**Kick-off: powered stair-climbing hand truck**

Municipal housing departments need a battery-powered hand truck that lets one person take boilers and white goods up stairs in buildings without lifts. They buy by tender, and the bid must include calculations and ten years of spares. We plan 300 a year.

Needs:
- Payload 180 kg, on stairs up to 35 degrees with nosings up to 330 mm apart along the slope.
- At least 15 steps a minute with full load, and 150 loaded steps per charge. The battery must be changed without tools.
- Drive rated 250 W at 12 V, to suit the customers' vans and chargers.
- Own mass 29 kg, because one person loads it into the van.
- Width at most 450 mm. Height at most 1,400 mm when stowed.
- Balancing force at the operator's hands at most 250 N. The guiding handle must take 300 N and suit people of different heights. Each fixed hand hold must take 500 N from a helper.
- Anything set by hand between floor and stairs needs at most 50 N.
- It must stop and hold its load when the operator lets go. No single control fault may keep it driving. Risk assessment to EN ISO 12100.
- It works in rain, on gritty stairs and over rough yards, and is turned on landings under load.

Works cost should stay under EUR 1,800, for a tender price near EUR 3,900.

We have lathes, mills, a laser, press brakes, bar and tube benders, welding, and an assembly hall. Our suppliers cover castings, forgings, extrusions, mouldings, sintered parts, rubber, springs, coatings, gear units, motors and circuit boards.

**Design reasoning**

**1. What the stair asks**

I take 212 kg on the stair: 180 kg of payload and about 32 kg of truck, or 2,080 N. At 35 degrees the slope takes 2,080 × sin 35 = 1,190 N. Sliding friction of 0.2 adds 340 N. Other cases are the whole payload on the tip of the toe plate, one track carrying everything, and 300 N at the handle.

**2. Tracks, not star wheels**

A three-wheel star for nosings 330 mm apart needs arms of 330/√3 = 190 mm. It must turn 2,080 × 0.19 = 395 N m at the worst point. A toothed belt on a pulley of 47.7 mm pitch radius needs 1,530 × 0.0477 = 73 N m. That suits 250 W and a small gearbox, so I choose two cleated T10 belts, 50 mm wide.

The pulleys are driven at the lower end. The pull then runs straight from nosing to pulley, and the idler sees only belt tension. The price is length. The straight run is 445 mm, so two nosings bear together for only (445 − 330)/330, about a third of each step.

**3. Tracks that get out of the way**

Tracks fixed low enough to climb would stand about 2 mm above the floor and 35 mm behind the tyres, and would catch every kerb. The drive unit therefore hangs on four links from two 16 mm rods. Raised, its cleats lie 33 mm inside the tyres. Lowered, the track shaft goes 96 mm down.

The lower links are longer (95 mm against 78), which opens the tracks 5 degrees at the foot. One sprung bolt latches the near upper link at both ends of its swing. A 24 × 17 mm S355 tube welded into both lower links makes the far side follow. At an estimated 165 N m it sees 165,000/1,855 = 89 MPa in shear beside the links, where it is reamed to 18 mm for its bushes. A 200 N gas spring carries most of the unit's weight.

**4. One motor for both belts**

Two motors would need two gearboxes and matched speeds. The cost aim decides for one motor, upright between the tracks, and one cross shaft.

- Ratio: 20:1 worm, 54:12 spur gears, 17:11 chain, together 139:1. Speed is 2,850/139 = 20.5 rpm.
- Torque: 0.84 N m × 139 × 0.74 = 86 N m, against 73 needed. With friction 0.3 on a dirty slider the need is 81.
- Gearbox: 58 N m of its 60 rated.
- Belt: 86/0.0477 = 1,800 N, all on one belt at worst, plus 700 N of tensioning. With the motor held to 42 A the shaft can reach 135 N m, or 2,830 N, and one belt alone then carries 3,530 N with its tensioning. A torn belt or stripped teeth could drop the load, and a rating of 2,500 N would be 1,030 N short, so cords and teeth are rated 3,600 N, which makes the belt dearer. It is to be tested at this pull. The board still allows 45 A, which gives 86 × 45/27 = 143 N m and 3,700 N on the belt, so its limit must come down to 42 A. Even then the pulley's key presses on aluminium with 135,000/(10 × 2.5 × 19) = 284 MPa, above the 240 to 276 at which 6061-T6 yields, so each pulley needs a steel hub or a second key.
- Shaft: C45, 20 mm at the pulleys. With one belt's runs pulling 2,500 + 700 N, 26 mm outside the bearing, bending is 106 MPa and torsion 55 MPa. The housings reach into hollow pulleys to keep that lever short.
- Holding: 57 N m at the shaft is 0.41 N m at the motor. The spring-applied brake holds 2 N m.

**5. Keeping the belts on grit and landings**

The loaded run slides on a polyethylene strip held under the lips of an aluminium channel. A rib down the belt's middle runs in grooves in pulley, idler, slider and guide shoe, and takes the side load of turning. Idlers turn free on two 6002 bearings each and have 16 mm of travel for fitting and tensioning the belts.

**6. A sack truck that isn't softened where it works hardest**

Uprights are 40 × 30 × 3 mm 6061-T6 box. The full payload on the nose gives 1,770 × 250 = 442 N m. The 10 mm toe plate then sees 104 MPa at the uprights' front faces, about all that 6061 holds beside a weld (roughly 110 MPa), so it is screwed to pinned blocks in the uprights' feet. At the countersunk holes, 264 mm from the nose, it sees about 127 MPa, but in unwelded metal. The uprights see about 74 MPa at the pin holes.

Wheels are bought 200 × 65 mm pneumatics rated 125 kg each, 250 kg for a load of 212. They turn free on 20 mm stub axles.

**7. A handle that folds and locks**

A fixed handle high enough to guide the truck would break the stowing limit. This one turns on two pivots and locks every 15 degrees by a 24-tooth splined bolt. At 300 N the lock takes 300 × 0.38 = 114 N m. Flank pressure is 114,000/(24 × 1.35 × 10 × 8.4) = 42 MPa. Only the near leg is locked, so a steel core stiffens it. The far pivot is hollow and passes the cable.

**8. Stopping without trusting the controller**

The contactor's coil is fed through three stop buttons and the second pole of either run button. Lifting the thumb cuts motor and brake current directly. The controller also checks both poles before it drives, and needs the latch bolt home.

The battery is a 12 V 9 Ah lead-acid block. A lithium pack would be over 1 kg lighter, but the cost aim rules it out. The block slides out through the near track behind two thumb screws and plugs itself in.

**Making 300 a year**

- Plates, links, brackets and covers: laser-cut from aluminium, or from S355 for the lower links, strut arm and tension forks, and folded or rolled where needed. Locating holes are drilled in jigs.
- Uprights, tie bars and bridge: sawn from stock sections, so their outsides need no machining.
- Track blocks, foot blocks, lugs and pivot bosses: milled from simple blocks.
- Shaft, housings, idlers, axles, bushes and bolts: turned.
- Drive pulleys: sawn from extruded toothed bar, then turned.
- Handle and grips: bent soft, then solution-treated and aged.
- Guide shoes and battery lid: sintered PA12, which needs no mould.
- Control pods and caps: moulded ABS with draft. Their button holes are drilled, which saves two slides.
- Bought: motor, gearbox, brake, chain, sprockets, belts, bearings, wheels, gas spring, plungers, switches and connectors. Bearings, chain, keys and screws are standard sizes, for the spares clause.

**Cables**

Power leads are 6 mm². One grey control cable loops from the drive unit to an M12 plug on the far upright, climbs inside it to the lower pod, and continues through the hollow pivot to the upper one. Clips on both sides of the loop keep it between the tracks.

**Assembly and service**

1. Weld the frame, then drill the rod bores in line.
2. Fit foot blocks, toe plate, cross members and stub axles.
3. Build the far plate with blocks, gearmotor, shaft, far bearing housing and chain. Add tie bars, bridge and near plate, then set the chain.
4. Fit the near bearing housing, links, pulleys, idlers, rails, belts and side plates.
5. Wire it and close the covers.
6. Hang the unit on its two rods, screw in the plungers that lock them, and plug in the cable.
7. Fit wheels, handle, pods and battery.

Pulling both rods and one plug, and opening the cable's clip on the cross member, frees the drive unit for repair.

**Check against the brief**

- 180 kg at 35 degrees: to be tested. The drive gives 86 N m by calculation against 73 to 81, which leaves only 6% on a dirty slider, and the weight of longer tracks and winch uses up part of that. The torque must be worked out again once their mass is known.
- 15 steps a minute: to be tested. A belt speed of 0.1025 m/s over 330 mm gives 18, without pauses for balancing.
- 150 steps per charge: to be tested. 150 × 3.2 s at 27 A is 3.6 Ah of a nominal 9, but lead-acid gives less at this current.
- Tool-free battery change: met, with two thumb screws and a plug that mates by itself.
- 12 V, 250 W: met, as the 12 V motor's 0.84 N m at 2,850 rpm is 250 W.
- Mass 29 kg: missed. The estimate is 32 to 33 kg, mostly in the drive unit, and the longer tracks and the winch asked for below add to it. Frame and drive unit are therefore loaded separately. A sprung plunger locks each rod, and the cable's clip has a snap catch, so both open by hand, with the truck laid on its back so that the unit doesn't drop. Once the lower rod is out, though, the gas spring swings the lower links back against the unit with 200 × 28/95 = 59 N, and a stronger one will push harder. That can nip a hand, and the rod no longer finds its way in. A stop screw on the near plate, behind the lower link, must hold them in line. The buyer must be asked whether 29 kg may count for the heavier of the two.
- Width: met, 400 mm. Stowed height: met, 1,227 mm with the handle folded forward, as the longer tracks will block its way behind.
- Balancing force: missed when gliding over several steps with a low, dense load, where I expect several hundred newtons. Such loads go up step by step, and that force is to be tested. This is the cost of short tracks. Their straight run must reach 330 mm to both sides of the load's line of weight, at least 660 mm in all and more to suit both tall and low loads. Low loads must also be winched higher up the frame, as one person can't lift them; by how much is to be worked out.
- Handle 300 N: to be tested. The highest stress I worked out is 170 MPa, in the steel lock bolt. Expect about 5 mm of play at the grip.
- People of different heights: to be tested. The grip is set in steps of 15 degrees, up to 1,563 mm above the floor.
- Hand holds 500 N: to be tested. The bar itself sees 74 MPa.
- Setting force 50 N: to be tested. The estimate is 40 N with the short tracks. The longer ones need a stronger gas spring, and the winch must keep to 50 N as well.
- Hold when released: with the thumb lifted, the brake holds the tracks by calculation, and the stopping distance is to be tested. Missed if the hands leave the truck altogether, because nothing else balances it when it climbs step by step. The longer tracks and the winch must end this: no load may climb that they don't hold with the hands off. How the truck tips over the last nosing on to the landing is to be tested.
- Single fault: missed for a run button that jams when pressed, as both its poles stay closed and the truck drives on until someone presses a stop. The second pole must become a separate switch with its own actuator. The rest of the circuit is laid out for it; to be tested.
- Risk assessment to EN ISO 12100: still to be written.
- Rain, grit, yards and landings: to be tested.
- Ten years of spares: to be agreed with the suppliers of the special belt and the gearbox.
- Cost: not costed, which must be done against the EUR 1,800 before the bid. One motor, the lead-acid battery and few moulds serve it, while longer tracks, stronger belts and the winch work against it.

One more weak spot: lowered and empty, the truck rocks back on to its tracks at a light pull. It should be parked raised.

The model below still has the short tracks, the 200 N gas spring that suits them, no stop screw for the lower links, no winch for low loads, a single key in each aluminium pulley, the 45 A limit, and run buttons with both poles on one plunger. It can't be released until all seven are changed.

design.py (build123d, millimetres) builds the pieces and their assembly, and ends with product, the parts list, where each made piece names the folder of its shop programs. Its other words: bodies: what moves as one, the first standing still; joins: how the copies of a body hold; joints: a tree, each at 0 in the pose drawn; stops: copies that meet at the end of a range; loops: pins that close a linkage; couples: gears, screws, belts and cables; rolls: how it runs on the floor; springs: their two ends; cables: drawn only; order: each copy with the way it comes from, and how far; show: about six seconds of the product at work; along: threaded on before the wire is fixed; carries: the load of its use; yearly: how many are made in a year; spec: the ratings, loads, sizes and flows of such a product; drives: what moves each axis; tools: tool points with their payload; unit: two parts of one bought reducer or screw. Part 1 of 5:

FILE: design.py
"""Powered stair-climbing hand truck, 180 kg: a welded sack truck, and a twin-track drive unit that hangs behind it on four links."""
import math

from build123d import *


# x points along the toe plate, from the uprights' front faces. Side -1 is the near one (-y), side 1 the far one.
SIDES = (-1, 1)
X, Y, Z = Vector(1, 0, 0), Vector(0, 1, 0), Vector(0, 0, 1)
COARSE = {3: 0.5, 4: 0.7, 5: 0.8, 6: 1, 8: 1.25, 10: 1.5}  # ISO 261 pitches
CLEAR = {3: 3.4, 4: 4.5, 5: 5.5, 6: 6.6, 8: 9, 10: 11}  # ISO 273 clearance holes
SINK = {3: 6.8, 4: 9, 5: 11.3, 6: 13.5, 10: 22.5}  # countersinks for ISO 10642 heads
CLINCH = {3: (4.2, 6.3, 1.5), 4: (5.4, 7.9, 2)}  # clinch nuts: hole, outside, height
INSERT = (4, 6)  # heat-set inserts M3: hole and length
LEAD_IN, PRESS = 0.5, 0.02

# Frame
UP_DEEP, UP_WIDE, UP_TOP, UP_Y = 40, 30, 1160, 113
UP_WALL = 3
UP_X, INSIDE, OUTSIDE = -UP_DEEP / 2, UP_Y - UP_WIDE / 2, UP_Y + UP_WIDE / 2
TOE_T, TOE_NOSE, TOE_BACK, TOE_CORNER = 10, 250, -100, 4
TOE_SCREW_X, FOOT_HIGH, FOOT_THREAD = -14, 56, 18  # the plate is screwed to a block in each upright's foot, so that no weld softens it
FOOT_PIN, FOOT_PIN_Z = (8, 5, UP_DEEP), (32, 46)  # two spring pins tie each block to the front and back walls, under the rubber strip
BEVEL_LONG, BEVEL_EDGE = 28, 2
CHEEK_T, CHEEK_WIDE, CHEEK_HIGH, CHEEK_CORNER, CHEEK_X = 5, 72, 194, 14, -10
BOW_R, HEEL_T, HEEL_HIGH, HEEL_X = 203, 5, 44, -10
MEMBER_Z, MEMBER_HIGH, MEMBER_T, MEMBER_FOLD = (380, 764), 32, 5, 115
MEMBER_TAB, MEMBER_BEND, MEMBER_FLAT, MEMBER_BACK = 23, 7.5, 5, -39  # the tabs lie on the uprights' inner faces
ACCESS_D, KEY_HOLE = 11.5, 7  # let a screw and its key through one wall of an upright, and through the rubber strip
STRIP_T = 3
GRIP_D, GRIP_Z, GRIP_SPAN, GRIP_OUT, GRIP_R = 14, 1047, 160, 35, 21
GRIP_ZS = (GRIP_Z - GRIP_SPAN / 2, GRIP_Z + GRIP_SPAN / 2)
ROD_D, ROD_X, ROD_Z, ROD_HOLE = 16, -55, (197, 473), 16.3
LUG_OUT, LUG_HIGH, LUG_CORNER = 30, 46, 8
LUG_DEEP, ROD_ENDS, ROD_GROOVE, ROD_NECK = 22, (-120.8, 146), (10, 115.2, 120.8), (10, 130, 140)  # each rod stops in a blind lug, a sprung plunger in the far lug locks it, and fingers draw it out by its neck
PLUNGER_THREAD, PLUNGER_LONG, PLUNGER_PIN, PLUNGER_HEX, PLUNGER_RING = (10, 1), 13, (5, 17.8), (13, 5), (22, 18, 2)
PLUNGER_Y = sum(ROD_GROOVE[1:]) / 2
STOP_Z, STOP_PLATE, STOP_SCREWS, STOP_HOLE = 1035, (22, 46, 2), 34, 16
HARNESS_Z, HARNESS_THREAD, CLIP_TURN = 404, (16, 1.5), 12  # the control cable's socket behind the far upright, and its clip behind the cross member

# Wheels
WHEEL_D, WHEEL_WIDE, WHEEL_X, RIM_D, TREAD_BLOCKS = 200, 65, -146, 93, 32
WHEEL_Z = WHEEL_D / 2
AXLE_T, AXLE_EYE, AXLE_HIGH, AXLE_FOOT = 8, 18, 126, 30
AXLE_Y = OUTSIDE + 3  # the bracket's outer face stands proud of the upright for its weld, and its inner face 5 clear of the belt
STUB_D, STUB_FLATS, STUB_STEP, HUB_LONG = 19.97, 32, 7, 58.5  # for wheel bearings of 20 bore
STUB_PILOT, STUB_PLAY, STUB_GAP = (30, 1.5), 0.1, 0.5  # the stub's spigot is drawn on to the floor of a recess in the bracket, right under the screw's head

# Handle and its lock
PIVOT_Z, HANDLE_RISE, HANDLE_LONG, HANDLE_R, TUBE_D = 1185, 36, 380, 45, 20
HANDLE_WALL, BAR_WALL, TUBE_SEAT = 3, 2, 20.1
SWING = (-229.3, 120.8)  # from folded against the uprights' backs to folded against the rubber strips
CORE_D, CORE_END = 13.7, 200  # a steel core stiffens the leg that is locked
BOSS_R, BOSS_FOOT = 15, 4
PLUG_LONG, PLUG_PLAY, PLUG_ROUND, PLUG_CBORE, RISER_Y = 48, 0.4, 2, 7, 7.5  # the boss's plug in the upright
BAR_END = {-1: 116, 1: 112}  # the crossbar's ends in the bosses
BALL_D, BALL_WIDE, SOCKET_D, SOCKET_LONG, HUB_GAP = 38, 26, 25, 60, 0.5
SOCKET_FLOOR, SOCKET_PIN, PIN_D, PIN_LONG, PIN_SHORT = 22, 42, 5, 24, 5  # two short pins leave the far leg's bore free for the cable
LEG_Y = OUTSIDE + HUB_GAP + BALL_WIDE / 2
SPLINE_M, SPLINE_N, SPLINE_TIP, SPLINE_PLAY = 0.7, 24, 18.2, 0.03  # locks the handle every 15 degrees
SPLINE_MAJOR, SPLINE_MINOR, SPLINE_IN, LOCK_PULL = 18.5, 15.5, 10, 11
BOLT_D, BOLT_PILOT, BOLT_STEM, BOLT_THREAD = 9.95, 29, 10, 12
TRUNNION_D, TRUNNION_LONG, TRUNNION_BORE, TRUNNION_PLAY = 24.9, 9.5, 19, 0.1  # the near hub turns on a trunnion of its boss, round the lock bolt
HUB_KEEPER, GROOVE_D, GROOVE_WIDE, GROOVE_OUT = (3, 1.8, 20), 22, 3.3, 5.5  # two spring pins across the hub run in the trunnion's groove and keep the hub on
BUSH_FLANGE, BUSH_LONG, BUSH_BORE = 2, 18, 10
CAP_D, CAP_RIM, CAP_LONG, CAP_RIM_T = 12, 15, 22, 3
SPRING_D, SPRING_WIRE, SPRING_FREE, SPRING_COILS = 14.8, 1.1, 46, 7
SPRING_LONG = LOCK_PULL + CAP_LONG - CAP_RIM_T
SLEEVE_D, SLEEVE_PLAY, SLEEVE_BORE, SLEEVE_WINDOW, HUB_BORE_DEEP, LEG_WAY = 16, 0.07, 9, 10, 23, 13  # the far hub's hollow pivot passes the cable into the leg
SLEEVE_HEAD, SLEEVE_FLOAT, DOG = (19.6, 2), 0.3, (3.5, 2.5, 8)  # it turns in the boss behind its head, and a dog-point screw fixes it in the hub
KNOB_D = 32
POD_LONG, POD_TOP, POD_THICK, POD_HIGH, POD_SHOULDER, POD_ROUND, POD_EDGE, POD_LEAN = 84, 48, 28, 37, 11, 15, 3, 10
POD_WALL, POD_GAP, POD_SCREW_Y, POD_BOSS, POD_PILOT, POD_CABLE, POD_SEAT = 2, 0.4, 14.5, 6, 2.65, 9, 12.5
HOSE_D, HOSE_BORE, HOSE_LONG = 25, 19.4, 54

# Tracks: T10 belts on pulleys of 30 teeth. u is x, measured from the track shaft.
TRACK_X, IDLER_Z, BELT_WIDE, BELT_Y = -147, 609, 50, 93
BELT_PITCH, BELT_TEETH, PULLEY_N = 10, 119, 30
BELT_BACK, BELT_LAND, BELT_TOOTH = 5, 1, (5.3, 3.5, 2.5)  # the belt's back runs 7.7 outside plates and hood, clear of the stairs
BELT_RIB, RIB_FLANK, RIB_PLAY = (8, 5), 20, 0.4  # a K8 guide rib down the belt's middle runs in a groove of pulley, idler, slider and shoe
CLEATS, CLEAT_HIGH, CLEAT_FOOT, CLEAT_TOP, CLEAT_FIRST = 18, 13, 26, 20, 49
PITCH_R = PULLEY_N * BELT_PITCH / (2 * math.pi)
TRACK_C = (BELT_TEETH - PULLEY_N) * BELT_PITCH / 2
SHAFT_Z = IDLER_Z - TRACK_C
PLATE_Y, PLATE_T, PLATE_R = 55, 5, 45
PLATE_OUT = PLATE_Y + PLATE_T
LOBE_U, LOBE_R, LOBE_Z = 68, 10, ((212, 298), (512, 566))
SIDE_R, SIDE_Y, SIDE_T = 39, 128, 3
SIDE_FOOT, SIDE_CORNER = 175, 16  # behind the wheel it ends above the axle bracket
SLOT_WIDE, SLOT_Z = 15.4, (585, 617)
RAIL_Z, RAIL_WIDE, RAIL_T, RAIL_LIP, RAIL_WAY = (199, 563), 63, 5, 2, 52  # a channel whose lips hold the slider
SLIDER_Z, SLIDER_T, SLIDER_WIDE, SLIDER_PLAY, SLIDER_RAMP, SLIDER_SEATS = (192, 570), 5, 55, 0.2, 45, (11, 8.7, 11)
LINER_Z, LINER_WIDE, LINER_T = (260, 530), 54, 1.5
SHOE_Z, SHOE_T, SHOE_HIGH, SHOE_WAY, SHOE_RAMP, SHOE_HOOK, SHOE_SEAT = (224, 258), 9.5, 15, 51, (11, 8), 4, (9.5, 5)  # guides the belt's free run on to the pulley
BLOCK_Z, BLOCK_T, BLOCK_SCREW_U = (250, 342, 514), 12, 22
RAIL_SCREW_Y = (-11, 11)  # on both sides of the belt's rib
BLOCK_DEEP = SIDE_Y - SIDE_T - PLATE_OUT
BAY_Z, BAY_WIDE, BAY_HIGH, BAY_CORNER, BAY_FRONT = 428, 68.4, 159, 3, 72  # the battery's way in
HATCH_Z, HATCH_WIDE, HATCH_HIGH = 290, 52, 60  # behind the panel
COVER_WIDE, COVER_T, COVER_CORNER, DOOR_HIGH, PANEL_Z, PANEL_SCREW_Z = 72, 2, 3, 190, (243, 331), 327
KEY_AT, CHARGE_AT, SPEED_AT, LAMP_AT = (-14, 310), (-14, 272), (14, 301), (17, 271)
SPEED_CUT, ROCKER_CUT, BUTTON_D, LAMP_D, SWITCH_PLAY = (18, 34), (12.7, 19), 12, 8, 0.2
BOW_D, BOW_SPAN, BOW_OUT, BOW_BEND, BOW_U = 7, 96, 27, 10, 13
TIE, TIE_Z, TIE_HOLE_Y = 16, (534, 612), 35  # square cross bars
BRIDGE_TOP, BRIDGE_HIGH, BRIDGE_T = 562, 45, 20
BRIDGE_SCREW_Z = (524, 542)  # two screws in each end; the upper one carries the link's bush
HOOD_SCREW_Y, HOOD_SCREW_Z = 28, 522  # through the bridge, where a key passes under the latch
BRIDGE_Z = BRIDGE_TOP - BRIDGE_HIGH / 2
SKIN_R, SKIN_T, SKIN_WIDE = 42.5, 1.5, 109
HOOD_TOP, HOOD_R, HOOD_T, HOOD_FRONT_Z = 648, 25, 2.5, 494
SEAM_Z, SEAM, GUARD_WRAP, GUARD_LEG = 545, 0.5, 165, 84  # the bottom cover wraps the chain wheel
SHAFT_D, SHAFT_SEAT, SHAFT_TIGHT, SHAFT_END = 20, 19.98, 20.01, 111.5  # g6 under the pulleys, k6 in the bearings
SHAFT_MID, SHAFT_HUB = 28, 24.98  # the bar, and the big sprocket's seat
BIG_BEARING, SMALL_BEARING = (20, 47, 14, 28.6), (15, 32, 9, 20.4)  # 6204 and 6002: bore, outside, width, inner ring
HOUSING_D, HOUSING_LONG, HOUSING_LIP, HOUSING_PCD, RING_D, RING_LONG = 74, 20, 40, 61, 26, 7
HOUSING_BORE, HOUSING_SPIGOT, HOUSING_FLOAT = 50, (49.8, 4.5), 1  # the near bearing locates the shaft, and the far one floats
BORE_CLIP, BORE_GROOVE = (49.5, 4.4, 1.75), 1.85  # DIN 472 47 x 1.75: groove, ring and thickness
PULLEY_D, PULLEY_WELL, PULLEY_CBORE, PULLEY_CBORE_DEEP, PULLEY_PCD, PULLEY_HOLE = 93.5, 76.5, 30, 6, 54, 20
PULLEY_GAP = (6, 3.6, 2.8)  # T10 tooth gap, DIN 7721: mouth, floor and depth
PULLEY_HUB_Y = PLATE_OUT + BIG_BEARING[2] + RING_LONG
PULLEY_KEY, SPROCKET_KEY, KEY_TOP, KEY_Y = (6, 6, 25, 3.5), (8, 7, 28, 4), 12.8, 96  # DIN 6885: width, height, length and seat
DRUM_D, DRUM_WIDE, DRUM_RIM, DRUM_RIM_D = 88.4, 55, 2, 95
DRUM_BORE, DRUM_SEAT, DRUM_PCD, LIGHTEN_D, AXLE_MID, AXLE_END, AXLE_CBORE = 27, 10.5, 58, 20, 19, 127.5, 6
CLIP_D, CLIP_T, CLIP_GROOVE = 14.3, 1, 1.1  # DIN 471 clips
NUT_SLOT, NUT_LONG, IDLER_TRAVEL = 8.4, 13, (-10, 6)  # a DIN 508 nut in the plate's slot; let right down, the idler passes under the belt's rib
FORK_T, FORK_R, FORK_SPAN, FORK_WIDE, FORK_TOP, FORK_Z, FORK_ABOVE, FORK_SLOT = 3, 4.5, 63, 63, 30, 543, 6, 15.2

# Links: on the level the unit is carried high. For stairs it swings back and 96 down. The lower links are the longer, so the tracks open 5 degrees at their foot:
# the shaft comes 69 behind the axle and the cleats 2 above the floor, where they prop the empty truck. A gas spring leaves the hand 40 N of the unit's weight at most.
# One hand guides it by the bow on its hood while the other pulls the latch. Each latch hole is in line where the unit meets its stop.
LINK_T, LINK_GAP, LINK_HUB, LINK_HEAD, TORQUE_TUBE = 5, 0.5, 18, 13, (24, 17)
TUBE_BUSH = (16.06, 18, 12, 24, 1)  # flanged plain bushes in the torque tube: bore, outside, length, flange and its thickness
LINK_Y, ROD_U = PLATE_OUT + LINK_GAP, ROD_X - TRACK_X
LOW_PIVOT_Z = 285
LOWERED, REST_TURN, REST_HEAD = -87, 60, 10  # lowered, the latch link's corner rests on a screw's head
LINK_HOLE, LINK_SINK, JOURNAL, SPIGOT = 14, 18, (13.9, 3.8), (10.95, 4.7)  # the links turn on bushes with sunk heads
LATCH_R, LATCH_TURN, LATCH_EAR, LATCH_PULL = 32, 64, 16.5, 7.5  # a sprung bolt locks the near upper link to the unit; its knob passes 26 from the rod
LATCH_D, LATCH_TIP, LATCH_LEAD, LATCH_STEM, LATCH_THREAD, LATCH_HOLES = 11.95, 12, 1.5, 8, 9, (12, 12.5)
LATCH_SHOULDER, LATCH_COLLAR = (13, 6), (15, 3)
SENSOR, SENSOR_UP, SENSOR_GAP = (5, 0.5, 25), 6.5, 0.5  # a proximity switch sees the bolt's collar only when it is home
BARREL_D, BARREL_BORE, BARREL_END, BARREL_SCREWS, LATCH_KNOB = 32, 15.4, 4, 23.6, 25
STRUT_TOP, STRUT_POST, ARM_R, ARM_TURN, ARM_EYE = (66, 467), 15, 28, -22, 9  # the gas spring runs from the near plate to an arm on the torque tube
GAS_SPRING_L, GAS_SPRING_STROKE, GAS_SPRING_ROD, GAS_SPRING_TUBE, GAS_SPRING_BODY = 265, 100, 6, 15, 130  # between the balls when extended; rod, tube and its length
GAS_SPRING_BALL, GAS_SPRING_RISE, GAS_SPRING_HEAD, GAS_SPRING_SHANK, GAS_SPRING_END, STUD_LONG = 8, 9, 13, 8, 16, 10  # its ball sockets and M6 studs

# Drive: 12 V 250 W at 2850 rpm, worm 20:1 (79 %), spur gears 54:12 (97 %), chain 17:11 (97 %): 86 N m at 20.5 rpm, 1800 N of belt pull at 0.1 m/s.
# 212 kg on nylon-faced teeth over the sliders (friction 0.2) ask 73 N m on a stair of 35 degrees, and 84 on one of 45.
CHAIN_PITCH, CHAIN_LINKS, CHAIN_ROLLER, CHAIN_Y = 12.7, 26, 8.51, -25  # ISO 606 08B-1
BIG_SPROCKET, SMALL_SPROCKET = (17, 74, 25, 45, 32, 8, 15.8), (11, 50, 18, 30, 32, 6, 11.8)  # teeth, tips, bore, hub, length, keyway and its floor
SHIELD_R, SHIELD_WIDE, SHIELD_TAIL, SHIELD_END, SHIELD_ACCESS = 31, 39, 26, 225, 11  # the chain guard; a key reaches its screw through its tail
SPROCKET_T, WORM_RATIO, WORM_U, MOTOR_Y = 7.2, 20, 36, 15
SPUR_M, SPUR_N, SPUR_Y, LAY_U = 1.25, (54, 12), (-11, 5), 6
CASE_R, CASE_TOP, CASE_WIDE, CASE_PAD, CASE_SCREWS = 38, 68, 60, (52, 40), (34, 24)
CASE_FOOT, CASE_FOOT_Z, FOOT_SCREWS, FOOT_BORE = (56, 32), 51, (40, 18), (24, 30)  # a solid foot over the chain ties the gearbox to the near plate
CASE_COVER_Y, CASE_COVER_Z, CHAIN_SET = (-5, 35), 20, 1.5  # the gearbox slides in slots to set the chain
TONGUE, TONGUE_LONG, TONGUE_CORNER, TONGUE_ROOM, CHAIN_JACK_Y = (18, 14), 21, 2, 0.5, -68  # the foot's tongue passes the plate; its jack screw stands on the lowest block and bears the chain's pull
MOTOR_D, MOTOR_LONG = 76, 130
FLANGE_T, FLANGE_SCREWS, BRAKE_LONG, BRAKE_PCD = 7, 64, 32, 66

# Electrics
BATTERY, TERMINAL, TERMINAL_AT = (65, 94, 151), (10, 3), (23, 62)  # 12 V 9 Ah block with M5 terminals
PAD, PAD_Z, PAD_ROOM, STRAP_WIDE, STRAP_T = (30, 24, 6), 31, 4, 30, 3  # pads of closed-cell EPDM sponge, squeezed by a third
BATTERY_Y = -SIDE_Y + STRAP_T + PAD_ROOM + BATTERY[1]
LID_HIGH, LID_WALL, LID_SKIRT, LID_PLAY, LID_NOSE = 14, 2, (1, 20), 0.15, 2  # the lid holds the battery all round, and covers terminals, fuse and leads
LID_ROOM, LID_CHANNEL, LID_BOX, LID_WINDOW, LID_BOSS = 68.5, 5, 51, (12, 16), 8
LID_SCREW_U, LID_SCREW_Y, STRAP_PAST = 7, 4, 8.5
PACK_FUSE, PACK_BODY, PACK_HOLES = (41, 12, 0.8), (16, 8), 30  # MIDI fuse, ISO 8820-5
PLUG_U, SOCKET_SIZE, PLUG_DEEP, PLUG_GAP, PLUG_SCREWS, PLUG_EAR, POLES = -9, (12, 17, 36), 22, 1, 28, 7, 12  # the battery carries the shrouded half
PLUG_ZS = [BAY_Z + k * PLUG_SCREWS / 2 for k in SIDES]
ANGLE_T, ANGLE_FOOT, ANGLE_LEG, ANGLE_WIDE, ANGLE_SCREW_U = 3, 25, 49, 38, -32
FUSE_AT, RELAY_AT, FUSE_SCREWS, RELAY_SCREWS = (-26, 378), (-24, 478), 44, 44
GROMMET_AT, GROMMET_HOLE = (0, 322), 16
HOLDER_AT, HOLDER_R, HOLDER_FOOT = (46, 400), 4.1, 9  # the control cable's clip
BOARD, BOARD_Z, BOARD_HOLE, STANDOFF = (104, 104, 1.6), 576, 4.3, 8
POWER_PADS = {"B+": (22.5, -42), "M1": (7.5, -42), "M2": (-7.5, -42), "B-": (-22.5, -42)}
PLUG_PADS = {"brake": (-38, 22), "panel": (-14, 46), "pods": (14, 46), "coil": (38, 22), "latch": (-29, 46)}


def sin(degrees):
    return math.sin(math.radians(degrees))


def cos(degrees):
    return math.cos(math.radians(degrees))


def chain_run():
    """Pitch radii of both sprockets, the slant of the runs, and the distance between the shafts."""
    n1, n2 = BIG_SPROCKET[0], SMALL_SPROCKET[0]
    r1, r2 = (CHAIN_PITCH / 2 / math.sin(math.pi / n) for n in (n1, n2))
    c = 100
    for _ in range(20):
        a = math.asin((r1 - r2) / c)
        c = (CHAIN_LINKS - n1 * (0.5 + a / math.pi) - n2 * (0.5 - a / math.pi)) * CHAIN_PITCH / 2 / math.cos(a)
    return r1, r2, a, c


def track_lean():
    """The angle between the lowered tracks and the frame."""
    reach, span = Y * (ROD_Z[1] - ROD_Z[0]) - LINK.rotate(Axis.Z, -LOWERED), LINK_PIVOTS[1][1] - LOW_PIVOT_Z
    return math.degrees(math.acos((reach.length ** 2 + span ** 2 - LOW_LINK.length ** 2) / (2 * reach.length * span))) - reach.get_angle(Y)


GEAR_Z = SHAFT_Z + chain_run()[3]
MOTOR_Z = GEAR_Z + CASE_TOP + FLANGE_T
LAY_Z = math.sqrt((SPUR_M * sum(SPUR_N) / 2) ** 2 - LAY_U ** 2)  # the worm wheel's shaft, above the output
SPROCKET_SEAT = CHAIN_Y + SPROCKET_T / 2
GUARD_LEAN = 180 - GUARD_WRAP
GUARD_OUT = Vector(cos(GUARD_LEAN), 0, -sin(GUARD_LEAN))  # square to the bottom cover's front leg
GUARD_UP = Vector(sin(GUARD_LEAN), 0, cos(GUARD_LEAN))
LOW_TIE = Z * SHAFT_Z + GUARD_OUT * (SKIN_R - TIE / 2) + GUARD_UP * (GUARD_LEG - TIE / 2)
TIES = [(TIE / 2 - SKIN_R, z) for z in TIE_Z] + [(LOW_TIE.X, LOW_TIE.Z)]
BRIDGE_U = SKIN_R + HOOD_T + BRIDGE_T / 2
BRIDGE_ENDS = [(BRIDGE_U, z) for z in BRIDGE_SCREW_Z]
LINK_PIVOTS = [(BRIDGE_U, LOW_PIVOT_Z), BRIDGE_ENDS[1]]
LOW_LINK, LINK = (Vector(ROD_U, z) - Vector(pivot) for z, pivot in zip(ROD_Z, LINK_PIVOTS))  # from the unit's pivot to the rod, in u and height
LATCH_SWING = LOWERED - track_lean()  # the upper links' turn on the unit
LATCH_WAY = LINK.normalized().rotate(Axis.Z, LATCH_TURN)
LATCH_AT = Vector(LINK_PIVOTS[1]) + LATCH_WAY * LATCH_R
LATCH_SCREWS = [tuple(LATCH_AT + LATCH_WAY * k * BARREL_SCREWS / 2)[:2] for k in SIDES]
REST_WAY = LATCH_WAY.rotate(Axis.Z, -LATCH_SWING)
REST_AT = Vector(LINK_PIVOTS[1]) + REST_WAY * LATCH_R + REST_WAY.rotate(Axis.Z, REST_TURN) * (LINK_HEAD + REST_HEAD / 2)
ARM_WAY = -LINK.normalized().rotate(Axis.Z, ARM_TURN)
STRUT_FOOT = Vector(ROD_U, ROD_Z[0]) + ARM_WAY * ARM_R
BLOCK_SCREWS = [(k * BLOCK_SCREW_U, z) for z in BLOCK_Z for k in SIDES]
HOUSING_SCREWS = [(HOUSING_PCD / 2 * cos(a), HOUSING_PCD / 2 * sin(a)) for a in (45, 135, 225, 315)]
CASE_BOLTS = [(i * CASE_SCREWS[0] / 2, GEAR_Z + CASE_TOP - CASE_PAD[1] / 2 + k * CASE_SCREWS[1] / 2) for i in SIDES for k in SIDES]
FOOT_BOLTS = [(i * FOOT_SCREWS[0] / 2, GEAR_Z + CASE_FOOT_Z + k * FOOT_SCREWS[1] / 2) for i in SIDES for k in SIDES]
TONGUE_Z = CASE_FOOT_Z + (TONGUE[1] - CASE_FOOT[1]) / 2
CASE_Y = MOTOR_Y - CASE_WIDE / 2
FLANGE_BOLTS = [(i * FLANGE_SCREWS / 2, k * FLANGE_SCREWS / 2) for i in SIDES for k in SIDES]
BRAKE_BOLTS = [(BRAKE_PCD / 2 * cos(a), BRAKE_PCD / 2 * sin(a)) for a in (90, 210, 330)]
FAR_TAPS = [(u, z + k * span / 2) for u, z, span in ((*FUSE_AT, FUSE_SCREWS), (*RELAY_AT, RELAY_SCREWS), (ANGLE_SCREW_U, BAY_Z, 20)) for k in SIDES]
HOLDER_SCREW = (HOLDER_AT[0] + HOLDER_FOOT, HOLDER_AT[1])
PANEL_SCREWS = [(k * BLOCK_SCREW_U, z) for z in (BLOCK_Z[0], PANEL_SCREW_Z) for k in SIDES]
BOARD_HOLES = [(k * TIE_HOLE_Y, z - BOARD_Z) for z in TIE_Z for k in SIDES]
BOARD_U = TIE - SKIN_R + STANDOFF


# ---------------------------------------------------------------- features
def hole(at, along, d, depth, **more):
    """A drilled hole; depth is that of the full diameter."""
    return dict(at=tuple(Vector(at)), along=tuple(Vector(along)), d=d, depth=depth, **more)


def tapped(at, along, size, depth, pitch=None):
    """A tapped hole, drilled three pitches deeper than its thread."""
    step = pitch or COARSE[size]
    return hole(at, along, round(size - step + 0.01, 1), depth + 3 * step, tap=size, tap_depth=depth, **({"pitch": pitch} if pitch else {}))


def drill(holes):
    """Cuts a list of holes, with drill points, threads and countersinks, from the part being built."""
    for h in holes:
        r, deep = h.get("ream", h["d"]) / 2, h["depth"]
        mouth = h.get("tap", 2 * r) / 2
        rim = h.get("countersink", 2 * mouth) / 2
        side = [(0, -1), (rim, -1), (rim, 0), (mouth, rim - mouth)] if rim > mouth else [(0, -1), (mouth, -1)]
        if "tap" in h:
            side += [(mouth, h["tap_depth"]), (r, h["tap_depth"])]
        section = Face(Wire.make_polygon([(u, 0, v) for u, v in side + [(r, deep), (0, deep + 0.6 * r)]]))
        add(Plane(h["at"], z_dir=h["along"]) * Solid.revolve(section, 360, Axis.Z), mode=Mode.SUBTRACT)


def turned(profile):
    """The half section through (diameter, z) points; a third number is the radius of the arc that leads there."""
    with BuildSketch(Plane.XZ) as section:
        with BuildLine():
            for a, b in zip(profile, profile[1:] + profile[:1]):
                if len(b) == 3:
                    RadiusArc((a[0] / 2, a[1]), (b[0] / 2, b[1]), -b[2])
                else:
                    Line((a[0] / 2, a[1]), (b[0] / 2, b[1]))
        make_face()
    return section.sketch


def folded(thick, path):
    """The section of a bent strip that starts along +x on z = 0. path: flat lengths, and bends as (angle, inside radius)."""
    here, heading = Vector(0, 0), 0
    with BuildSketch(Plane.XZ) as section:
        with BuildLine():
            Line(here, (0, thick))
            for leg in path:
                ahead, up = Vector(cos(heading), sin(heading)), Vector(-sin(heading), cos(heading))
                if isinstance(leg, tuple):
                    angle, radius = leg
                    centre = here + up * (radius + thick if angle > 0 else -radius)
                    for start in (here, here + up * thick):
                        ThreePointArc(*(centre + (start - centre).rotate(Axis.Z, angle * k / 2) for k in range(3)))
                    here, heading = centre + (here - centre).rotate(Axis.Z, angle), heading + angle
                else:
                    for start in (here, here + up * thick):
                        Line(start, start + ahead * leg)
                    here += ahead * leg
            Line(here, here + Vector(-sin(heading), cos(heading)) * thick)
        make_face()
    return section.sketch


def toothed(module, teeth, tip, root, play):
    """The outline of involute teeth, one of them on +x; play thins each tooth."""
    pitch = module * teeth / 2
    base = pitch * cos(20)
    low = max(base, root / 2)

    def spot(r, side, turn):
        lean = math.acos(min(base / r, 1))
        half = (math.pi * module - 2 * play) / (4 * pitch) + math.tan(math.radians(20)) - math.radians(20) - math.tan(lean) + lean
        return Vector(r, 0).rotate(Axis.Z, turn + side * math.degrees(half))

    with BuildSketch() as outline:
        with BuildLine():
            for k in range(teeth):
                turn, step = k * 360 / teeth, 360 / teeth
                for side in SIDES:
                    ThreePointArc(*(spot(r, side, turn) for r in (low, (low + tip / 2) / 2, tip / 2)))
                    if low > root / 2:
                        Line(spot(root / 2, side, turn), spot(low, side, turn))
                ThreePointArc(spot(tip / 2, -1, turn), spot(tip / 2, 0, turn), spot(tip / 2, 1, turn))
                ThreePointArc(spot(root / 2, 1, turn), spot(root / 2, 0, turn + step / 2), spot(root / 2, -1, turn + step))
        make_face()
    return outline.sketch


def spline_hole():
    return toothed(SPLINE_M, SPLINE_N, SPLINE_MAJOR, SPLINE_MINOR, -SPLINE_PLAY)


def rib_section(top, play=RIB_PLAY):
    """The groove for the belt's rib from the radius top inward, or without play the rib itself, as (radius, offset from the belt's middle)."""
    (wide, high), land = BELT_RIB, PITCH_R - BELT_LAND
    half = [(r, wide / 2 + play - (land - r) * math.tan(math.radians(RIB_FLANK))) for r in (top, land - high - play)]
    return half + [(r, -y) for r, y in half[::-1]]


def tangent(point, centre, radius, way):
    """Where a line from a point touches a circle."""
    ray = Vector(point) - Vector(centre)
    return Vector(centre) + ray.normalized().rotate(Axis.Z, way * math.degrees(math.acos(radius / ray.length))) * radius


def hull(circles):
    """The outline round circles, given anticlockwise as (centre, radius)."""
    pairs = list(zip(circles, circles[1:] + circles[:1]))
    outs = [(b - a).normalized().rotate(Axis.Z, -math.degrees(math.acos((r - s) / (b - a).length))) for (a, r), (b, s) in pairs]
    with BuildSketch() as outline:
        with BuildLine():
            for k, ((a, r), (b, s)) in enumerate(pairs):
                TangentArc(a + outs[k - 1] * r, a + outs[k] * r, tangent=outs[k - 1].rotate(Axis.Z, 90))
                Line(a + outs[k] * r, b + outs[k] * s)
        make_face()
    return outline.sketch


def tube(outside, bore, long, holes=()):
    with BuildPart() as part:
        with BuildSketch():
            Circle(outside / 2)
            Circle(bore / 2, mode=Mode.SUBTRACT)
        extrude(amount=long)
        drill(holes)
    return part.part


def lathed(profile, holes=()):
    with BuildPart() as part:
        revolve(turned(profile), Axis.Z)
        drill(holes)
    return part.part


def strip(thick, wide, path, holes=()):
    with BuildPart() as part:
        extrude(folded(thick, path), amount=wide / 2, both=True)
        drill(holes)
    return part.part


def bow(d, span, out, radius, holes, bore=0, start=0):
    """A U of rod or tube: its legs run along +x, its back along y."""
    with BuildPart() as part:
        with BuildLine() as path:
            FilletPolyline((start, -span / 2), (out, -span / 2), (out, span / 2), (start, span / 2), radius=radius)
        with BuildSketch(Plane((start, -span / 2, 0), z_dir=X)):
            Circle(d / 2)
            if bore:
                Circle(bore / 2, mode=Mode.SUBTRACT)
        sweep(path=path.wire())
        drill(holes)
    return part.part


BELOW, ABOVE = (Align.CENTER, Align.CENTER, Align.MAX), (Align.CENTER, Align.CENTER, Align.MIN)


# ---------------------------------------------------------------- frame
def upright_holes(side):
    holes = [hole((UP_DEEP / 2, 0, z), -X, FOOT_PIN[0], UP_DEEP + 1) for z in FOOT_PIN_Z]
    for z in MEMBER_Z:
        holes += [hole((0, side * UP_WIDE / 2, z - TOE_T), -side * Y, ACCESS_D, UP_WALL + 1), hole((0, -side * UP_WIDE / 2, z - TOE_T), side * Y, CLEAR[5], UP_WALL + 1)]
    for z in GRIP_ZS:  # under the rubber strip
        holes += [hole((UP_DEEP / 2, 0, z - TOE_T), -X, ACCESS_D, UP_WALL + 1), hole((-UP_DEEP / 2, 0, z - TOE_T), X, CLEAR[6], UP_WALL + 1)]
    if side > 0:  # the control cable climbs inside the far upright
        holes += [tapped((-UP_DEEP / 2, 0, HARNESS_Z - TOE_T), X, HARNESS_THREAD[0], UP_WALL + 3, HARNESS_THREAD[1]), hole((0, -UP_WIDE / 2, STOP_Z - TOE_T), Y, STOP_HOLE, UP_WALL + 1)]
        holes += [tapped((0, -UP_WIDE / 2, STOP_Z - TOE_T + k * STOP_SCREWS / 2), Y, 3, UP_WALL + 1) for k in SIDES]
    return holes


def upright(side):
    with BuildPart() as part:
        with BuildSketch():
            Rectangle(UP_DEEP, UP_WIDE)
            Rectangle(UP_DEEP - 2 * UP_WALL, UP_WIDE - 2 * UP_WALL, mode=Mode.SUBTRACT)
        extrude(amount=UP_TOP - TOE_T)
        drill(upright_holes(side))
    return part.part


def make_near_upright():
    return upright(-1)


def make_far_upright():
    return upright(1)


PLUG = (UP_DEEP - 2 * UP_WALL - PLUG_PLAY, UP_WIDE - 2 * UP_WALL - PLUG_PLAY)
FOOT_HOLES = [tapped((TOE_SCREW_X - UP_X, 0, 0), Z, 10, FOOT_THREAD)] + [hole((PLUG[0] / 2, 0, z), -X, FOOT_PIN[0], PLUG[0] + 1) for z in FOOT_PIN_Z]
TOE_HOLES = [hole((TOE_SCREW_X, k * UP_Y, 0), Z, CLEAR[10], TOE_T + 1, countersink=SINK[10]) for k in SIDES]


def make_foot_block():
    with BuildPart() as part:
        with BuildSketch():
            RectangleRounded(*PLUG, PLUG_ROUND)
        extrude(amount=FOOT_HIGH)
        chamfer(part.edges().group_by(Axis.Z)[-1], LEAD_IN)
        drill(FOOT_HOLES)
    return part.part


def make_toe_plate():
    with BuildPart() as part:
        with BuildSketch():
            with Locations(((TOE_NOSE + TOE_BACK) / 2, 0)):
                RectangleRounded(TOE_NOSE - TOE_BACK, 2 * OUTSIDE, TOE_CORNER)
        extrude(amount=TOE_T)
        with BuildSketch(Plane.XZ):  # the nose slips under the load
            Polygon((TOE_NOSE - BEVEL_LONG, TOE_T), (TOE_NOSE, BEVEL_EDGE), (TOE_NOSE, TOE_T), align=None)
        extrude(amount=OUTSIDE, both=True, mode=Mode.SUBTRACT)
        drill(TOE_HOLES)
    return part.part


HEEL_HALF = math.degrees(math.asin((INSIDE - 0.1) / (BOW_R + HEEL_T)))
HEEL_PATH = [(2 * HEEL_HALF, BOW_R)]


def make_heel():
    return strip(HEEL_T, HEEL_HIGH, HEEL_PATH)


def make_cheek():
    """Keeps the load off the tyre."""
    with BuildPart() as part:
        with BuildSketch() as outline:
            Rectangle(CHEEK_WIDE, CHEEK_HIGH, align=Align.MIN)
            fillet(outline.vertices().group_by(Axis.X)[-1].sort_by(Axis.Y)[-1], CHEEK_CORNER)
            fillet(outline.vertices().group_by(Axis.X)[-1].sort_by(Axis.Y)[0], COVER_CORNER)
        extrude(amount=CHEEK_T)
    return part.part


AXLE_AT = (WHEEL_X + UP_DEEP, WHEEL_Z - TOE_T)


def bracket_holes(side):
    return [hole((*AXLE_AT, AXLE_T if side > 0 else 0), -side * Z, CLEAR[10], AXLE_T + 1, countersink=SINK[10])]


def bracket_seat(side):
    """The outer face, at the axle."""
    return Plane((*AXLE_AT, 0 if side > 0 else AXLE_T), z_dir=-side * Z)


def axle_bracket(side):
    with BuildPart() as part:
        with BuildSketch():
            with BuildLine():
                top, low = tangent((0, AXLE_HIGH), AXLE_AT, AXLE_EYE, 1), tangent((-AXLE_FOOT, 0), AXLE_AT, AXLE_EYE, -1)
                Polyline(low, (-AXLE_FOOT, 0), (0, 0), (0, AXLE_HIGH), top)
                ThreePointArc(top, (AXLE_AT[0] - AXLE_EYE, AXLE_AT[1]), low)
            make_face()
        extrude(amount=AXLE_T, dir=Z)
        with BuildSketch(bracket_seat(side)):
            Circle(STUB_PILOT[0] / 2)
        extrude(amount=-STUB_PILOT[1], mode=Mode.SUBTRACT)
        drill(bracket_holes(side))
    return part.part


def make_near_bracket():
    return axle_bracket(-1)


def make_far_bracket():
    return axle_bracket(1)


# Lugs and sleeves are drilled in line once they are welded
LUG_EYE, ROD_MOUTH = Vector(ROD_X + UP_DEEP, 0, 0), ROD_HOLE + 2 * LEAD_IN
LUG_HOLES = [hole(LUG_EYE, Z, ROD_HOLE, UP_WIDE + 1, countersink=ROD_MOUTH), tapped(LUG_EYE + Y * LUG_HIGH / 2 + Z * (OUTSIDE - PLUNGER_Y), -Y, PLUNGER_THREAD[0], PLUNGER_LONG + 1, PLUNGER_THREAD[1])]
BLIND_HOLES = [hole(LUG_EYE, Z, ROD_HOLE, LUG_DEEP)]


def lug(holes):
    with BuildPart() as part:
        with BuildSketch() as outline:
            Rectangle(LUG_OUT, LUG_HIGH, align=(Align.MAX, Align.CENTER))
            fillet(outline.vertices().group_by(Axis.X)[0], LUG_CORNER)
        extrude(amount=UP_WIDE)
        drill(holes)
    return part.part


def make_rod_lug():
    return lug(LUG_HOLES)


def make_blind_lug():
    return lug(BLIND_HOLES)


ROD_TIP = (13, 4)  # finds its way through links and bushes
ROD_PROFILE = [(0, ROD_ENDS[0]), (ROD_TIP[0], ROD_ENDS[0]), (ROD_D, ROD_ENDS[0] + ROD_TIP[1]), *[p for d, a, b in (ROD_GROOVE, ROD_NECK) for p in ((ROD_D, a), (d, a), (d, b), (ROD_D, b))],
               (ROD_D, ROD_ENDS[1] - LEAD_IN), (ROD_D - 1, ROD_ENDS[1]), (0, ROD_ENDS[1])]
LINK_OUT = LINK_Y + LINK_T
ROD_SLEEVE = (20, 16, INSIDE - LINK_OUT - LINK_GAP)
ROD_SLEEVE_HOLES = [hole((0, 0, 0), Z, ROD_HOLE, ROD_SLEEVE[2] + 1, countersink=ROD_MOUTH)]


def make_cross_rod():
    return lathed(ROD_PROFILE)


def make_rod_sleeve():
    return tube(*ROD_SLEEVE, ROD_SLEEVE_HOLES)


MEMBER_R = (INSIDE - (MEMBER_T + MEMBER_BEND) * (1 - cos(MEMBER_FOLD)) - MEMBER_FLAT * sin(MEMBER_FOLD)) / sin(MEMBER_FOLD - 90)
MEMBER_PATH = [MEMBER_TAB, (MEMBER_FOLD, MEMBER_BEND), MEMBER_FLAT, (180 - 2 * MEMBER_FOLD, MEMBER_R), MEMBER_FLAT, (MEMBER_FOLD, MEMBER_BEND), MEMBER_TAB]
CLIP_WAY = Vector(cos(CLIP_TURN), 0, sin(CLIP_TURN))
MEMBER_CLIP = Vector(MEMBER_TAB + (MEMBER_T + MEMBER_BEND + MEMBER_R) * sin(MEMBER_FOLD) + MEMBER_FLAT * cos(MEMBER_FOLD), 0, INSIDE) - CLIP_WAY * (MEMBER_R + MEMBER_T)
MEMBER_HOLES = [tapped((UP_X - MEMBER_BACK, 0, INSIDE + k * INSIDE), -k * Z, 5, MEMBER_T + 2) for k in SIDES] + [tapped(MEMBER_CLIP, CLIP_WAY, 4, MEMBER_T + 2)]


def make_cross_member():
    return strip(MEMBER_T, MEMBER_HIGH, MEMBER_PATH, MEMBER_HOLES)


STRIP_HOLES = [hole((STRIP_T / 2, 0, z - TOE_T), -X, KEY_HOLE, STRIP_T + 1) for z in GRIP_ZS]


def make_front_strip():
    with BuildPart() as part:
        Box(STRIP_T, UP_WIDE, UP_TOP - TOE_T, align=ABOVE)
        drill(STRIP_HOLES)
    return part.part


GRIP_HOLES = [tapped((0, k * GRIP_SPAN / 2, 0), X, 6, 12) for k in SIDES]
BOW_HOLES = [tapped((0, k * BOW_SPAN / 2, 0), X, 4, 11) for k in SIDES]


def make_side_grip():
    return bow(GRIP_D, GRIP_SPAN, GRIP_OUT, GRIP_R, GRIP_HOLES)


def make_bow_handle():
    return bow(BOW_D, BOW_SPAN, BOW_OUT, BOW_BEND, BOW_HOLES)


def make_button_plate():
    with BuildPart() as part:
        with BuildSketch():
            RectangleRounded(*STOP_PLATE[:2], COVER_CORNER)
            Circle((BUTTON_D + SWITCH_PLAY) / 2, mode=Mode.SUBTRACT)
            with GridLocations(0, STOP_SCREWS, 1, 2):
                Circle(CLEAR[3] / 2, mode=Mode.SUBTRACT)
        extrude(amount=STOP_PLATE[2])
    return part.part


STUB_COLLAR = OUTSIDE + STUB_STEP - AXLE_Y
STUB_LONG = STUB_COLLAR + HUB_LONG - 0.5
STUB_SPIGOT = STUB_PILOT[0] - STUB_PLAY
STUB_ENDS = ([(STUB_SPIGOT - 0.6, -STUB_PILOT[1]), (STUB_SPIGOT, 0.3 - STUB_PILOT[1]), (STUB_SPIGOT, STUB_GAP), (STUB_FLATS + 6, STUB_GAP)],
             [(STUB_D - 2, STUB_LONG), (STUB_D, STUB_LONG - 1), (STUB_D, STUB_COLLAR), (STUB_FLATS + 6, STUB_COLLAR)])
STUB_HOLES = [{**tapped((0, 0, -STUB_PILOT[1]), Z, 10, 21), "countersink": CLEAR[10]}, tapped((0, 0, STUB_LONG), -Z, 8, 16)]


def make_stub_axle():
    """A spigot locates it in the bracket, and a spanner holds it by its collar."""
    with BuildPart() as part:
        revolve(turned([(0, -STUB_PILOT[1]), *STUB_ENDS[0], *STUB_ENDS[1][::-1], (0, STUB_LONG)]), Axis.Z)
        with BuildSketch():
            RegularPolygon(STUB_FLATS / 2, 6, major_radius=False)
        extrude(amount=STUB_LONG, both=True, mode=Mode.INTERSECT)
        drill(STUB_HOLES)
    return part.part


# ---------------------------------------------------------------- handle
BOSS_DOWN = PIVOT_Z - UP_TOP
SLEEVE_Y = BAR_END[1] + SLEEVE_FLOAT
SEAT_FLOOR = {-1: OUTSIDE - SPLINE_IN - UP_Y, 1: SLEEVE_Y + SLEEVE_HEAD[1] + SLEEVE_FLOAT - UP_Y}  # where the crossbar's seat ends in each boss
GROOVE_ENDS = [GROOVE_OUT + k * GROOVE_WIDE / 2 for k in SIDES]
TRUNNION_PROFILE = [(TRUNNION_BORE, 0), (TRUNNION_D, 0), (TRUNNION_D, GROOVE_ENDS[0]), (GROOVE_D, GROOVE_ENDS[0]), (GROOVE_D, GROOVE_ENDS[1]), (TRUNNION_D, GROOVE_ENDS[1]),
                    (TRUNNION_D, TRUNNION_LONG - LEAD_IN), (TRUNNION_D - 1, TRUNNION_LONG), (TRUNNION_BORE, TRUNNION_LONG)]


def boss_holes(side):
    screw = (PLUG[0] / 2, 0, GRIP_ZS[1] - PIVOT_Z)
    holes = [hole(screw, -X, CLEAR[6], PLUG[0] + 1), tapped((-UP_DEEP / 2, -side * RISER_Y, 0), X, 5, UP_DEEP / 2 - 7)]
    return holes + [hole((0, -RISER_Y, -BOSS_DOWN - PLUG_LONG), Z, 6, PLUG_LONG + BOSS_DOWN - 7)] * (side > 0)


def boss_outline():
    with BuildSketch(Plane.XZ) as outline:
        with BuildLine():
            feet = [(k * UP_DEEP / 2, BOSS_FOOT - BOSS_DOWN) for k in SIDES]
            left, right = tangent(feet[0], (0, 0), BOSS_R, -1), tangent(feet[1], (0, 0), BOSS_R, 1)
            Polyline(left, feet[0], (-UP_DEEP / 2, -BOSS_DOWN), (UP_DEEP / 2, -BOSS_DOWN), feet[1], right)
            ThreePointArc(right, (0, BOSS_R), left)
        make_face()
    return outline.sketch


def pivot_boss(side):
    outer = Plane((0, side * UP_WIDE / 2, 0), x_dir=X, z_dir=-side * Y)
    with BuildPart() as part:
        extrude(boss_outline(), amount=UP_WIDE / 2, both=True)
        with BuildSketch(Plane.XY.offset(-BOSS_DOWN)):
            RectangleRounded(*PLUG, PLUG_ROUND)
        extrude(amount=-PLUG_LONG)
        chamfer(part.edges().group_by(Axis.Z)[0], LEAD_IN)
        with BuildSketch(Plane((0, side * SEAT_FLOOR[side], 0), z_dir=-side * Y)):  # the crossbar's seat
            Circle(TUBE_SEAT / 2)
        extrude(amount=UP_WIDE, mode=Mode.SUBTRACT)
        if side < 0:  # splines for the lock bolt, and the hub's trunnion
            with BuildSketch(outer):
                add(spline_hole(), rotation=-HANDLE_RISE)
            extrude(amount=SPLINE_IN, mode=Mode.SUBTRACT)
            with Locations(Plane(outer.origin, z_dir=-Y)):
                add(lathed(TRUNNION_PROFILE))
        else:  # the pivot sleeve's bearing
            with BuildSketch(outer):
                Circle(SLEEVE_D / 2)
            extrude(amount=UP_WIDE, mode=Mode.SUBTRACT)
        with BuildSketch(Plane((PLUG[0] / 2, 0, GRIP_ZS[1] - PIVOT_Z), z_dir=-X)):
            Circle(CLEAR[10] / 2)
        extrude(amount=PLUG_CBORE, mode=Mode.SUBTRACT)
        drill(boss_holes(side))
    return part.part


def make_lock_boss():
    return pivot_boss(-1)


def make_cable_boss():
    return pivot_boss(1)


def pod_holes(centre, up):
    """Two screws right through a tube, and the cable's way into the pod."""
    top = Vector(centre) + up * TUBE_D / 2
    return [hole(top + k * POD_SCREW_Y * Y, -up, CLEAR[3], TUBE_D + 1) for k in SIDES] + [hole(top, -up, POD_CABLE, TUBE_D / 3)]


BAR_HOLES = pod_holes((0, 0, 0), Z) + [hole((0, UP_Y - RISER_Y, -TUBE_D / 2), Z, 7, TUBE_D / 3)]
POD_UP = Vector(cos(POD_LEAN), 0, sin(POD_LEAN))
HANDLE_HOLES = pod_holes((HANDLE_LONG, 0, 0), POD_UP) + [hole((SOCKET_PIN, k * LEG_Y, TUBE_D / 2), -Z, PIN_D, TUBE_D + 1) for k in SIDES]


def make_crossbar():
    with BuildPart() as part:
        with BuildSketch(Plane.XZ.offset(-BAR_END[1])):
            Circle(TUBE_D / 2)
            Circle(TUBE_D / 2 - BAR_WALL, mode=Mode.SUBTRACT)
        extrude(amount=BAR_END[-1] + BAR_END[1])
        drill(BAR_HOLES)
    return part.part


def make_handle_tube():
    return bow(TUBE_D, 2 * LEG_Y, HANDLE_LONG, HANDLE_R, HANDLE_HOLES, TUBE_D - 2 * HANDLE_WALL, SOCKET_FLOOR)


CORE_HOLES = [hole((CORE_D / 2, 0, SOCKET_PIN), -X, PIN_D, CORE_D + 1)]


def make_handle_core():
    return lathed([(0, SOCKET_FLOOR), (CORE_D, SOCKET_FLOOR), (CORE_D, CORE_END), (0, CORE_END)], CORE_HOLES)


NECK_Z = math.sqrt(BALL_D ** 2 - SOCKET_D ** 2) / 2
HUB_OUTSIDE = [(0, -BALL_D / 2), (BALL_D, 0, BALL_D / 2), (SOCKET_D, NECK_Z, BALL_D / 2), (SOCKET_D, SOCKET_LONG - LEAD_IN), (SOCKET_D - 1, SOCKET_LONG)]
HUB_INSIDE = [(TUBE_SEAT + 1, SOCKET_LONG), (TUBE_SEAT, SOCKET_LONG - LEAD_IN), (TUBE_SEAT, SOCKET_FLOOR), (0, SOCKET_FLOOR)]
HUB_PIN = hole((SOCKET_D / 2, 0, SOCKET_PIN), -X, PIN_D, SOCKET_D + 1)
HUB_WAY = hole((0, 0, SOCKET_FLOOR), -Z, LEG_WAY, SOCKET_FLOOR - 2)
HUB_DOG = tapped((0, 0, -BALL_D / 2), Z, 5, (BALL_D - SLEEVE_D) / 2 + 2)
HUB_SEATS = {-1: (TRUNNION_D + TRUNNION_PLAY, TRUNNION_LONG), 1: (SLEEVE_D, HUB_BORE_DEEP)}  # each hub's bore on the pivot, and its depth

KEEPER_R = (GROOVE_D + HUB_KEEPER[0] + TRUNNION_PLAY) / 2
KEEPER_HOLES = [hole((BALL_D / 2, BALL_WIDE / 2 + HUB_GAP - GROOVE_OUT, k * KEEPER_R), -X, HUB_KEEPER[0], BALL_D) for k in SIDES]


def handle_hub(side):
    """A ball with two flats on the end of the leg's socket; the pivot runs along y."""
    inner = Plane((0, -side * BALL_WIDE / 2, 0), x_dir=Z, z_dir=side * Y)
    with BuildPart() as part:
        revolve(turned(HUB_OUTSIDE + HUB_INSIDE), Axis.Z)
        Box(2 * BALL_D, BALL_WIDE, 3 * SOCKET_LONG, mode=Mode.INTERSECT)
        with BuildSketch(inner):
            Circle(HUB_SEATS[side][0] / 2)
        extrude(amount=HUB_SEATS[side][1], mode=Mode.SUBTRACT)
        if side < 0:
            with BuildSketch(inner):
                add(spline_hole())
            extrude(amount=BALL_WIDE, mode=Mode.SUBTRACT)
        drill([HUB_PIN, *KEEPER_HOLES] if side < 0 else [HUB_PIN, HUB_WAY, HUB_DOG])
    return part.part


def make_lock_hub():
    return handle_hub(-1)


def make_cable_hub():
    return handle_hub(1)


SPLINE_LONG = 2 * SPLINE_IN + HUB_GAP + TRUNNION_LONG
BOLT_ENDS = (-BOLT_PILOT - BOLT_THREAD, SPLINE_LONG + BOLT_STEM + BOLT_THREAD)
THREAD_RELIEF = (6, 2.5)


def bolt_end(shoulder, way):
    """An M8 stud with its relief, from its tip to the shoulder."""
    tip, (d, wide) = shoulder + way * BOLT_THREAD, THREAD_RELIEF
    return [(0, tip), (d, tip), (8, tip - way), (8, shoulder + way * wide), (d, shoulder + way * wide), (d, shoulder), (BOLT_D, shoulder)]


BOLT_PROFILE = bolt_end(-BOLT_PILOT, -1) + [(BOLT_D, 0), (SPLINE_TIP - 1, 0), (SPLINE_TIP, LEAD_IN), (SPLINE_TIP, SPLINE_LONG - LEAD_IN), (SPLINE_TIP - 1, SPLINE_LONG), (BOLT_D, SPLINE_LONG)] + bolt_end(SPLINE_LONG + BOLT_STEM, 1)[::-1]


def make_lock_bolt():
    with BuildPart() as part:
        revolve(turned(BOLT_PROFILE), Axis.Z)
        with BuildSketch():
            Circle(SPLINE_TIP)
            add(toothed(SPLINE_M, SPLINE_N, SPLINE_TIP + 0.4, SPLINE_M * (SPLINE_N - 2.5), SPLINE_PLAY), mode=Mode.SUBTRACT)
        extrude(amount=SPLINE_LONG, mode=Mode.SUBTRACT)
    return part.part


BUSH_D = TUBE_D - 2 * BAR_WALL - 0.25
BUSH_PROFILE = [(BUSH_BORE, 0), (TUBE_D - 0.2, 0), (TUBE_D - 0.2, BUSH_FLANGE), (BUSH_D, BUSH_FLANGE), (BUSH_D, BUSH_LONG - LEAD_IN), (BUSH_D - 1, BUSH_LONG), (BUSH_BORE, BUSH_LONG)]
CAP_PROFILE = [(0, 0), (CAP_RIM, 0), (CAP_RIM, CAP_RIM_T), (CAP_D, CAP_RIM_T), (CAP_D, CAP_LONG - LEAD_IN), (CAP_D - 1, CAP_LONG), (0, CAP_LONG)]
CAP_HOLES = [tapped((0, 0, CAP_LONG), -Z, 8, CAP_LONG + 2.5)]
SLEEVE_FIT, SLEEVE_LONG, WINDOW_AT = SLEEVE_D - SLEEVE_PLAY, OUTSIDE + HUB_BORE_DEEP - SLEEVE_Y, LEG_Y - SLEEVE_Y
SLEEVE_MOUTH = 1  # no edge for the cable to bear on
SLEEVE_PROFILE = [(SLEEVE_BORE, SLEEVE_MOUTH), (SLEEVE_BORE + 2 * SLEEVE_MOUTH, 0), (SLEEVE_HEAD[0], 0), SLEEVE_HEAD, (SLEEVE_FIT, SLEEVE_HEAD[1]),
                  (SLEEVE_FIT, SLEEVE_LONG - LEAD_IN), (SLEEVE_FIT - 1, SLEEVE_LONG), (SLEEVE_BORE, SLEEVE_LONG)]
SLEEVE_HOLES = [hole((SLEEVE_D / 2, 0, WINDOW_AT), -X, SLEEVE_WINDOW, SLEEVE_D / 2 - 1), hole((-SLEEVE_D / 2, 0, WINDOW_AT), X, DOG[0] + 0.1, SLEEVE_D / 4 + 1)]


def make_lock_bush():
    return lathed(BUSH_PROFILE)


def make_spring_cap():
    return lathed(CAP_PROFILE, CAP_HOLES)


def make_lock_spring():
    return tube(SPRING_D, SPRING_D - 2 * SPRING_WIRE, SPRING_LONG)


def make_pivot_sleeve():
    return lathed(SLEEVE_PROFILE, SLEEVE_HOLES)


def make_grip_sleeve():
    return tube(HOSE_D, HOSE_BORE, HOSE_LONG)


POD_SLOPE = Vector(0, POD_HIGH - POD_SHOULDER, (POD_LONG - POD_TOP) / 2).normalized()
POD_BUTTONS = [Plane((0, k * (POD_LONG + POD_TOP) / 4, (POD_HIGH + POD_SHOULDER) / 2), x_dir=X, z_dir=(0, k * POD_SLOPE.Y, POD_SLOPE.Z)) for k in SIDES]


POD_BUTTON_HOLES = [hole(button.origin, -button.z_dir, BUTTON_D + SWITCH_PLAY, POD_WALL + 1) for button in POD_BUTTONS]
POD_DRAFT = math.tan(math.radians(1.5))


def pod_body(inset):
    """The pod's outside, or the room inside its wall; it leans in from its rim on z = 0."""
    half, top = POD_THICK / 2 - inset, POD_HIGH + 1
    with BuildPart() as body:
        with BuildSketch(Plane.YZ) as outline:
            side = [(POD_LONG / 2 + 2 * POD_SHOULDER * POD_DRAFT, -POD_SHOULDER), (POD_LONG / 2, POD_SHOULDER), (POD_TOP / 2, POD_HIGH)]
            Polygon(*side, *[(-y, z) for y, z in side[::-1]], align=None)
            fillet(outline.vertices().filter_by(lambda v: v.Y > 0), POD_ROUND)
            if inset:
                offset(amount=-inset)
        extrude(amount=POD_THICK, both=True)
        with BuildSketch(Plane.XZ):
            Polygon(*[(k * (half - z * POD_DRAFT), z) for k, z in ((1, -top), (1, top), (-1, top), (-1, -top))], align=None)
        extrude(amount=POD_LONG, both=True, mode=Mode.INTERSECT)
        fillet(body.edges().filter_by(lambda e: abs(e.center().X) > half / 2 and e.center().Z > inset + 1 - POD_SHOULDER), POD_EDGE - inset)
        split(bisect_by=Plane.XY)
    return body.part


def pod_moulding():
    with BuildPart() as part:
        add(pod_body(0))
        add(pod_body(POD_WALL), mode=Mode.SUBTRACT)
        with Locations(*[(0, k * POD_SCREW_Y, TUBE_D / 4) for k in SIDES]):  # screw bosses that stand on the tube
            Cone(POD_BOSS / 2 - 0.3, POD_BOSS / 2, POD_HIGH - TUBE_D / 4 - POD_WALL / 2, align=ABOVE)
            Cone(POD_PILOT / 2, POD_PILOT / 2 - 0.28, POD_HIGH - TUBE_D / 4 - POD_WALL, align=ABOVE, mode=Mode.SUBTRACT)
        Cylinder(TUBE_D / 2, 2 * POD_LONG, rotation=(90, 0, 0), mode=Mode.SUBTRACT)
        with Locations((0, 0, POD_HIGH)):
            Box(ROCKER_CUT[0] + SWITCH_PLAY, ROCKER_CUT[1] + SWITCH_PLAY, 3 * POD_WALL, mode=Mode.SUBTRACT)
    return part.part


def make_pod():
    """Rides on the tube: a direction rocker on top, a run button for one thumb and a stop for the other."""
    with BuildPart() as part:
        add(pod_moulding())
        drill(POD_BUTTON_HOLES)
    return part.part


def cap_body(inset):
    """The cap's outside, with the seats of the screws' heads, or the room inside its wall."""
    half, r = POD_LONG / 2 + POD_SHOULDER * POD_DRAFT - inset, POD_THICK / 2 - inset
    with BuildPart() as body:
        Cylinder(r, 2 * POD_LONG, rotation=(90, 0, 0))
        with BuildSketch(Plane.YZ):
            Polygon(*[(k * (half + z * POD_DRAFT), z) for k, z in ((1, -POD_THICK), (1, -POD_GAP), (-1, -POD_GAP), (-1, -POD_THICK))], align=None)
        extrude(amount=POD_THICK, both=True, mode=Mode.INTERSECT)
        with Locations(*[(0, k * POD_SCREW_Y, -POD_SEAT) for k in SIDES]):
            if inset:
                Cone(POD_BOSS / 2 + POD_WALL, POD_BOSS / 2 + POD_WALL - 0.3, 4, align=ABOVE, mode=Mode.SUBTRACT)
            else:
                Cone(POD_BOSS / 2 + 0.2, POD_BOSS / 2, POD_WALL, align=BELOW, mode=Mode.SUBTRACT)
    return body.part
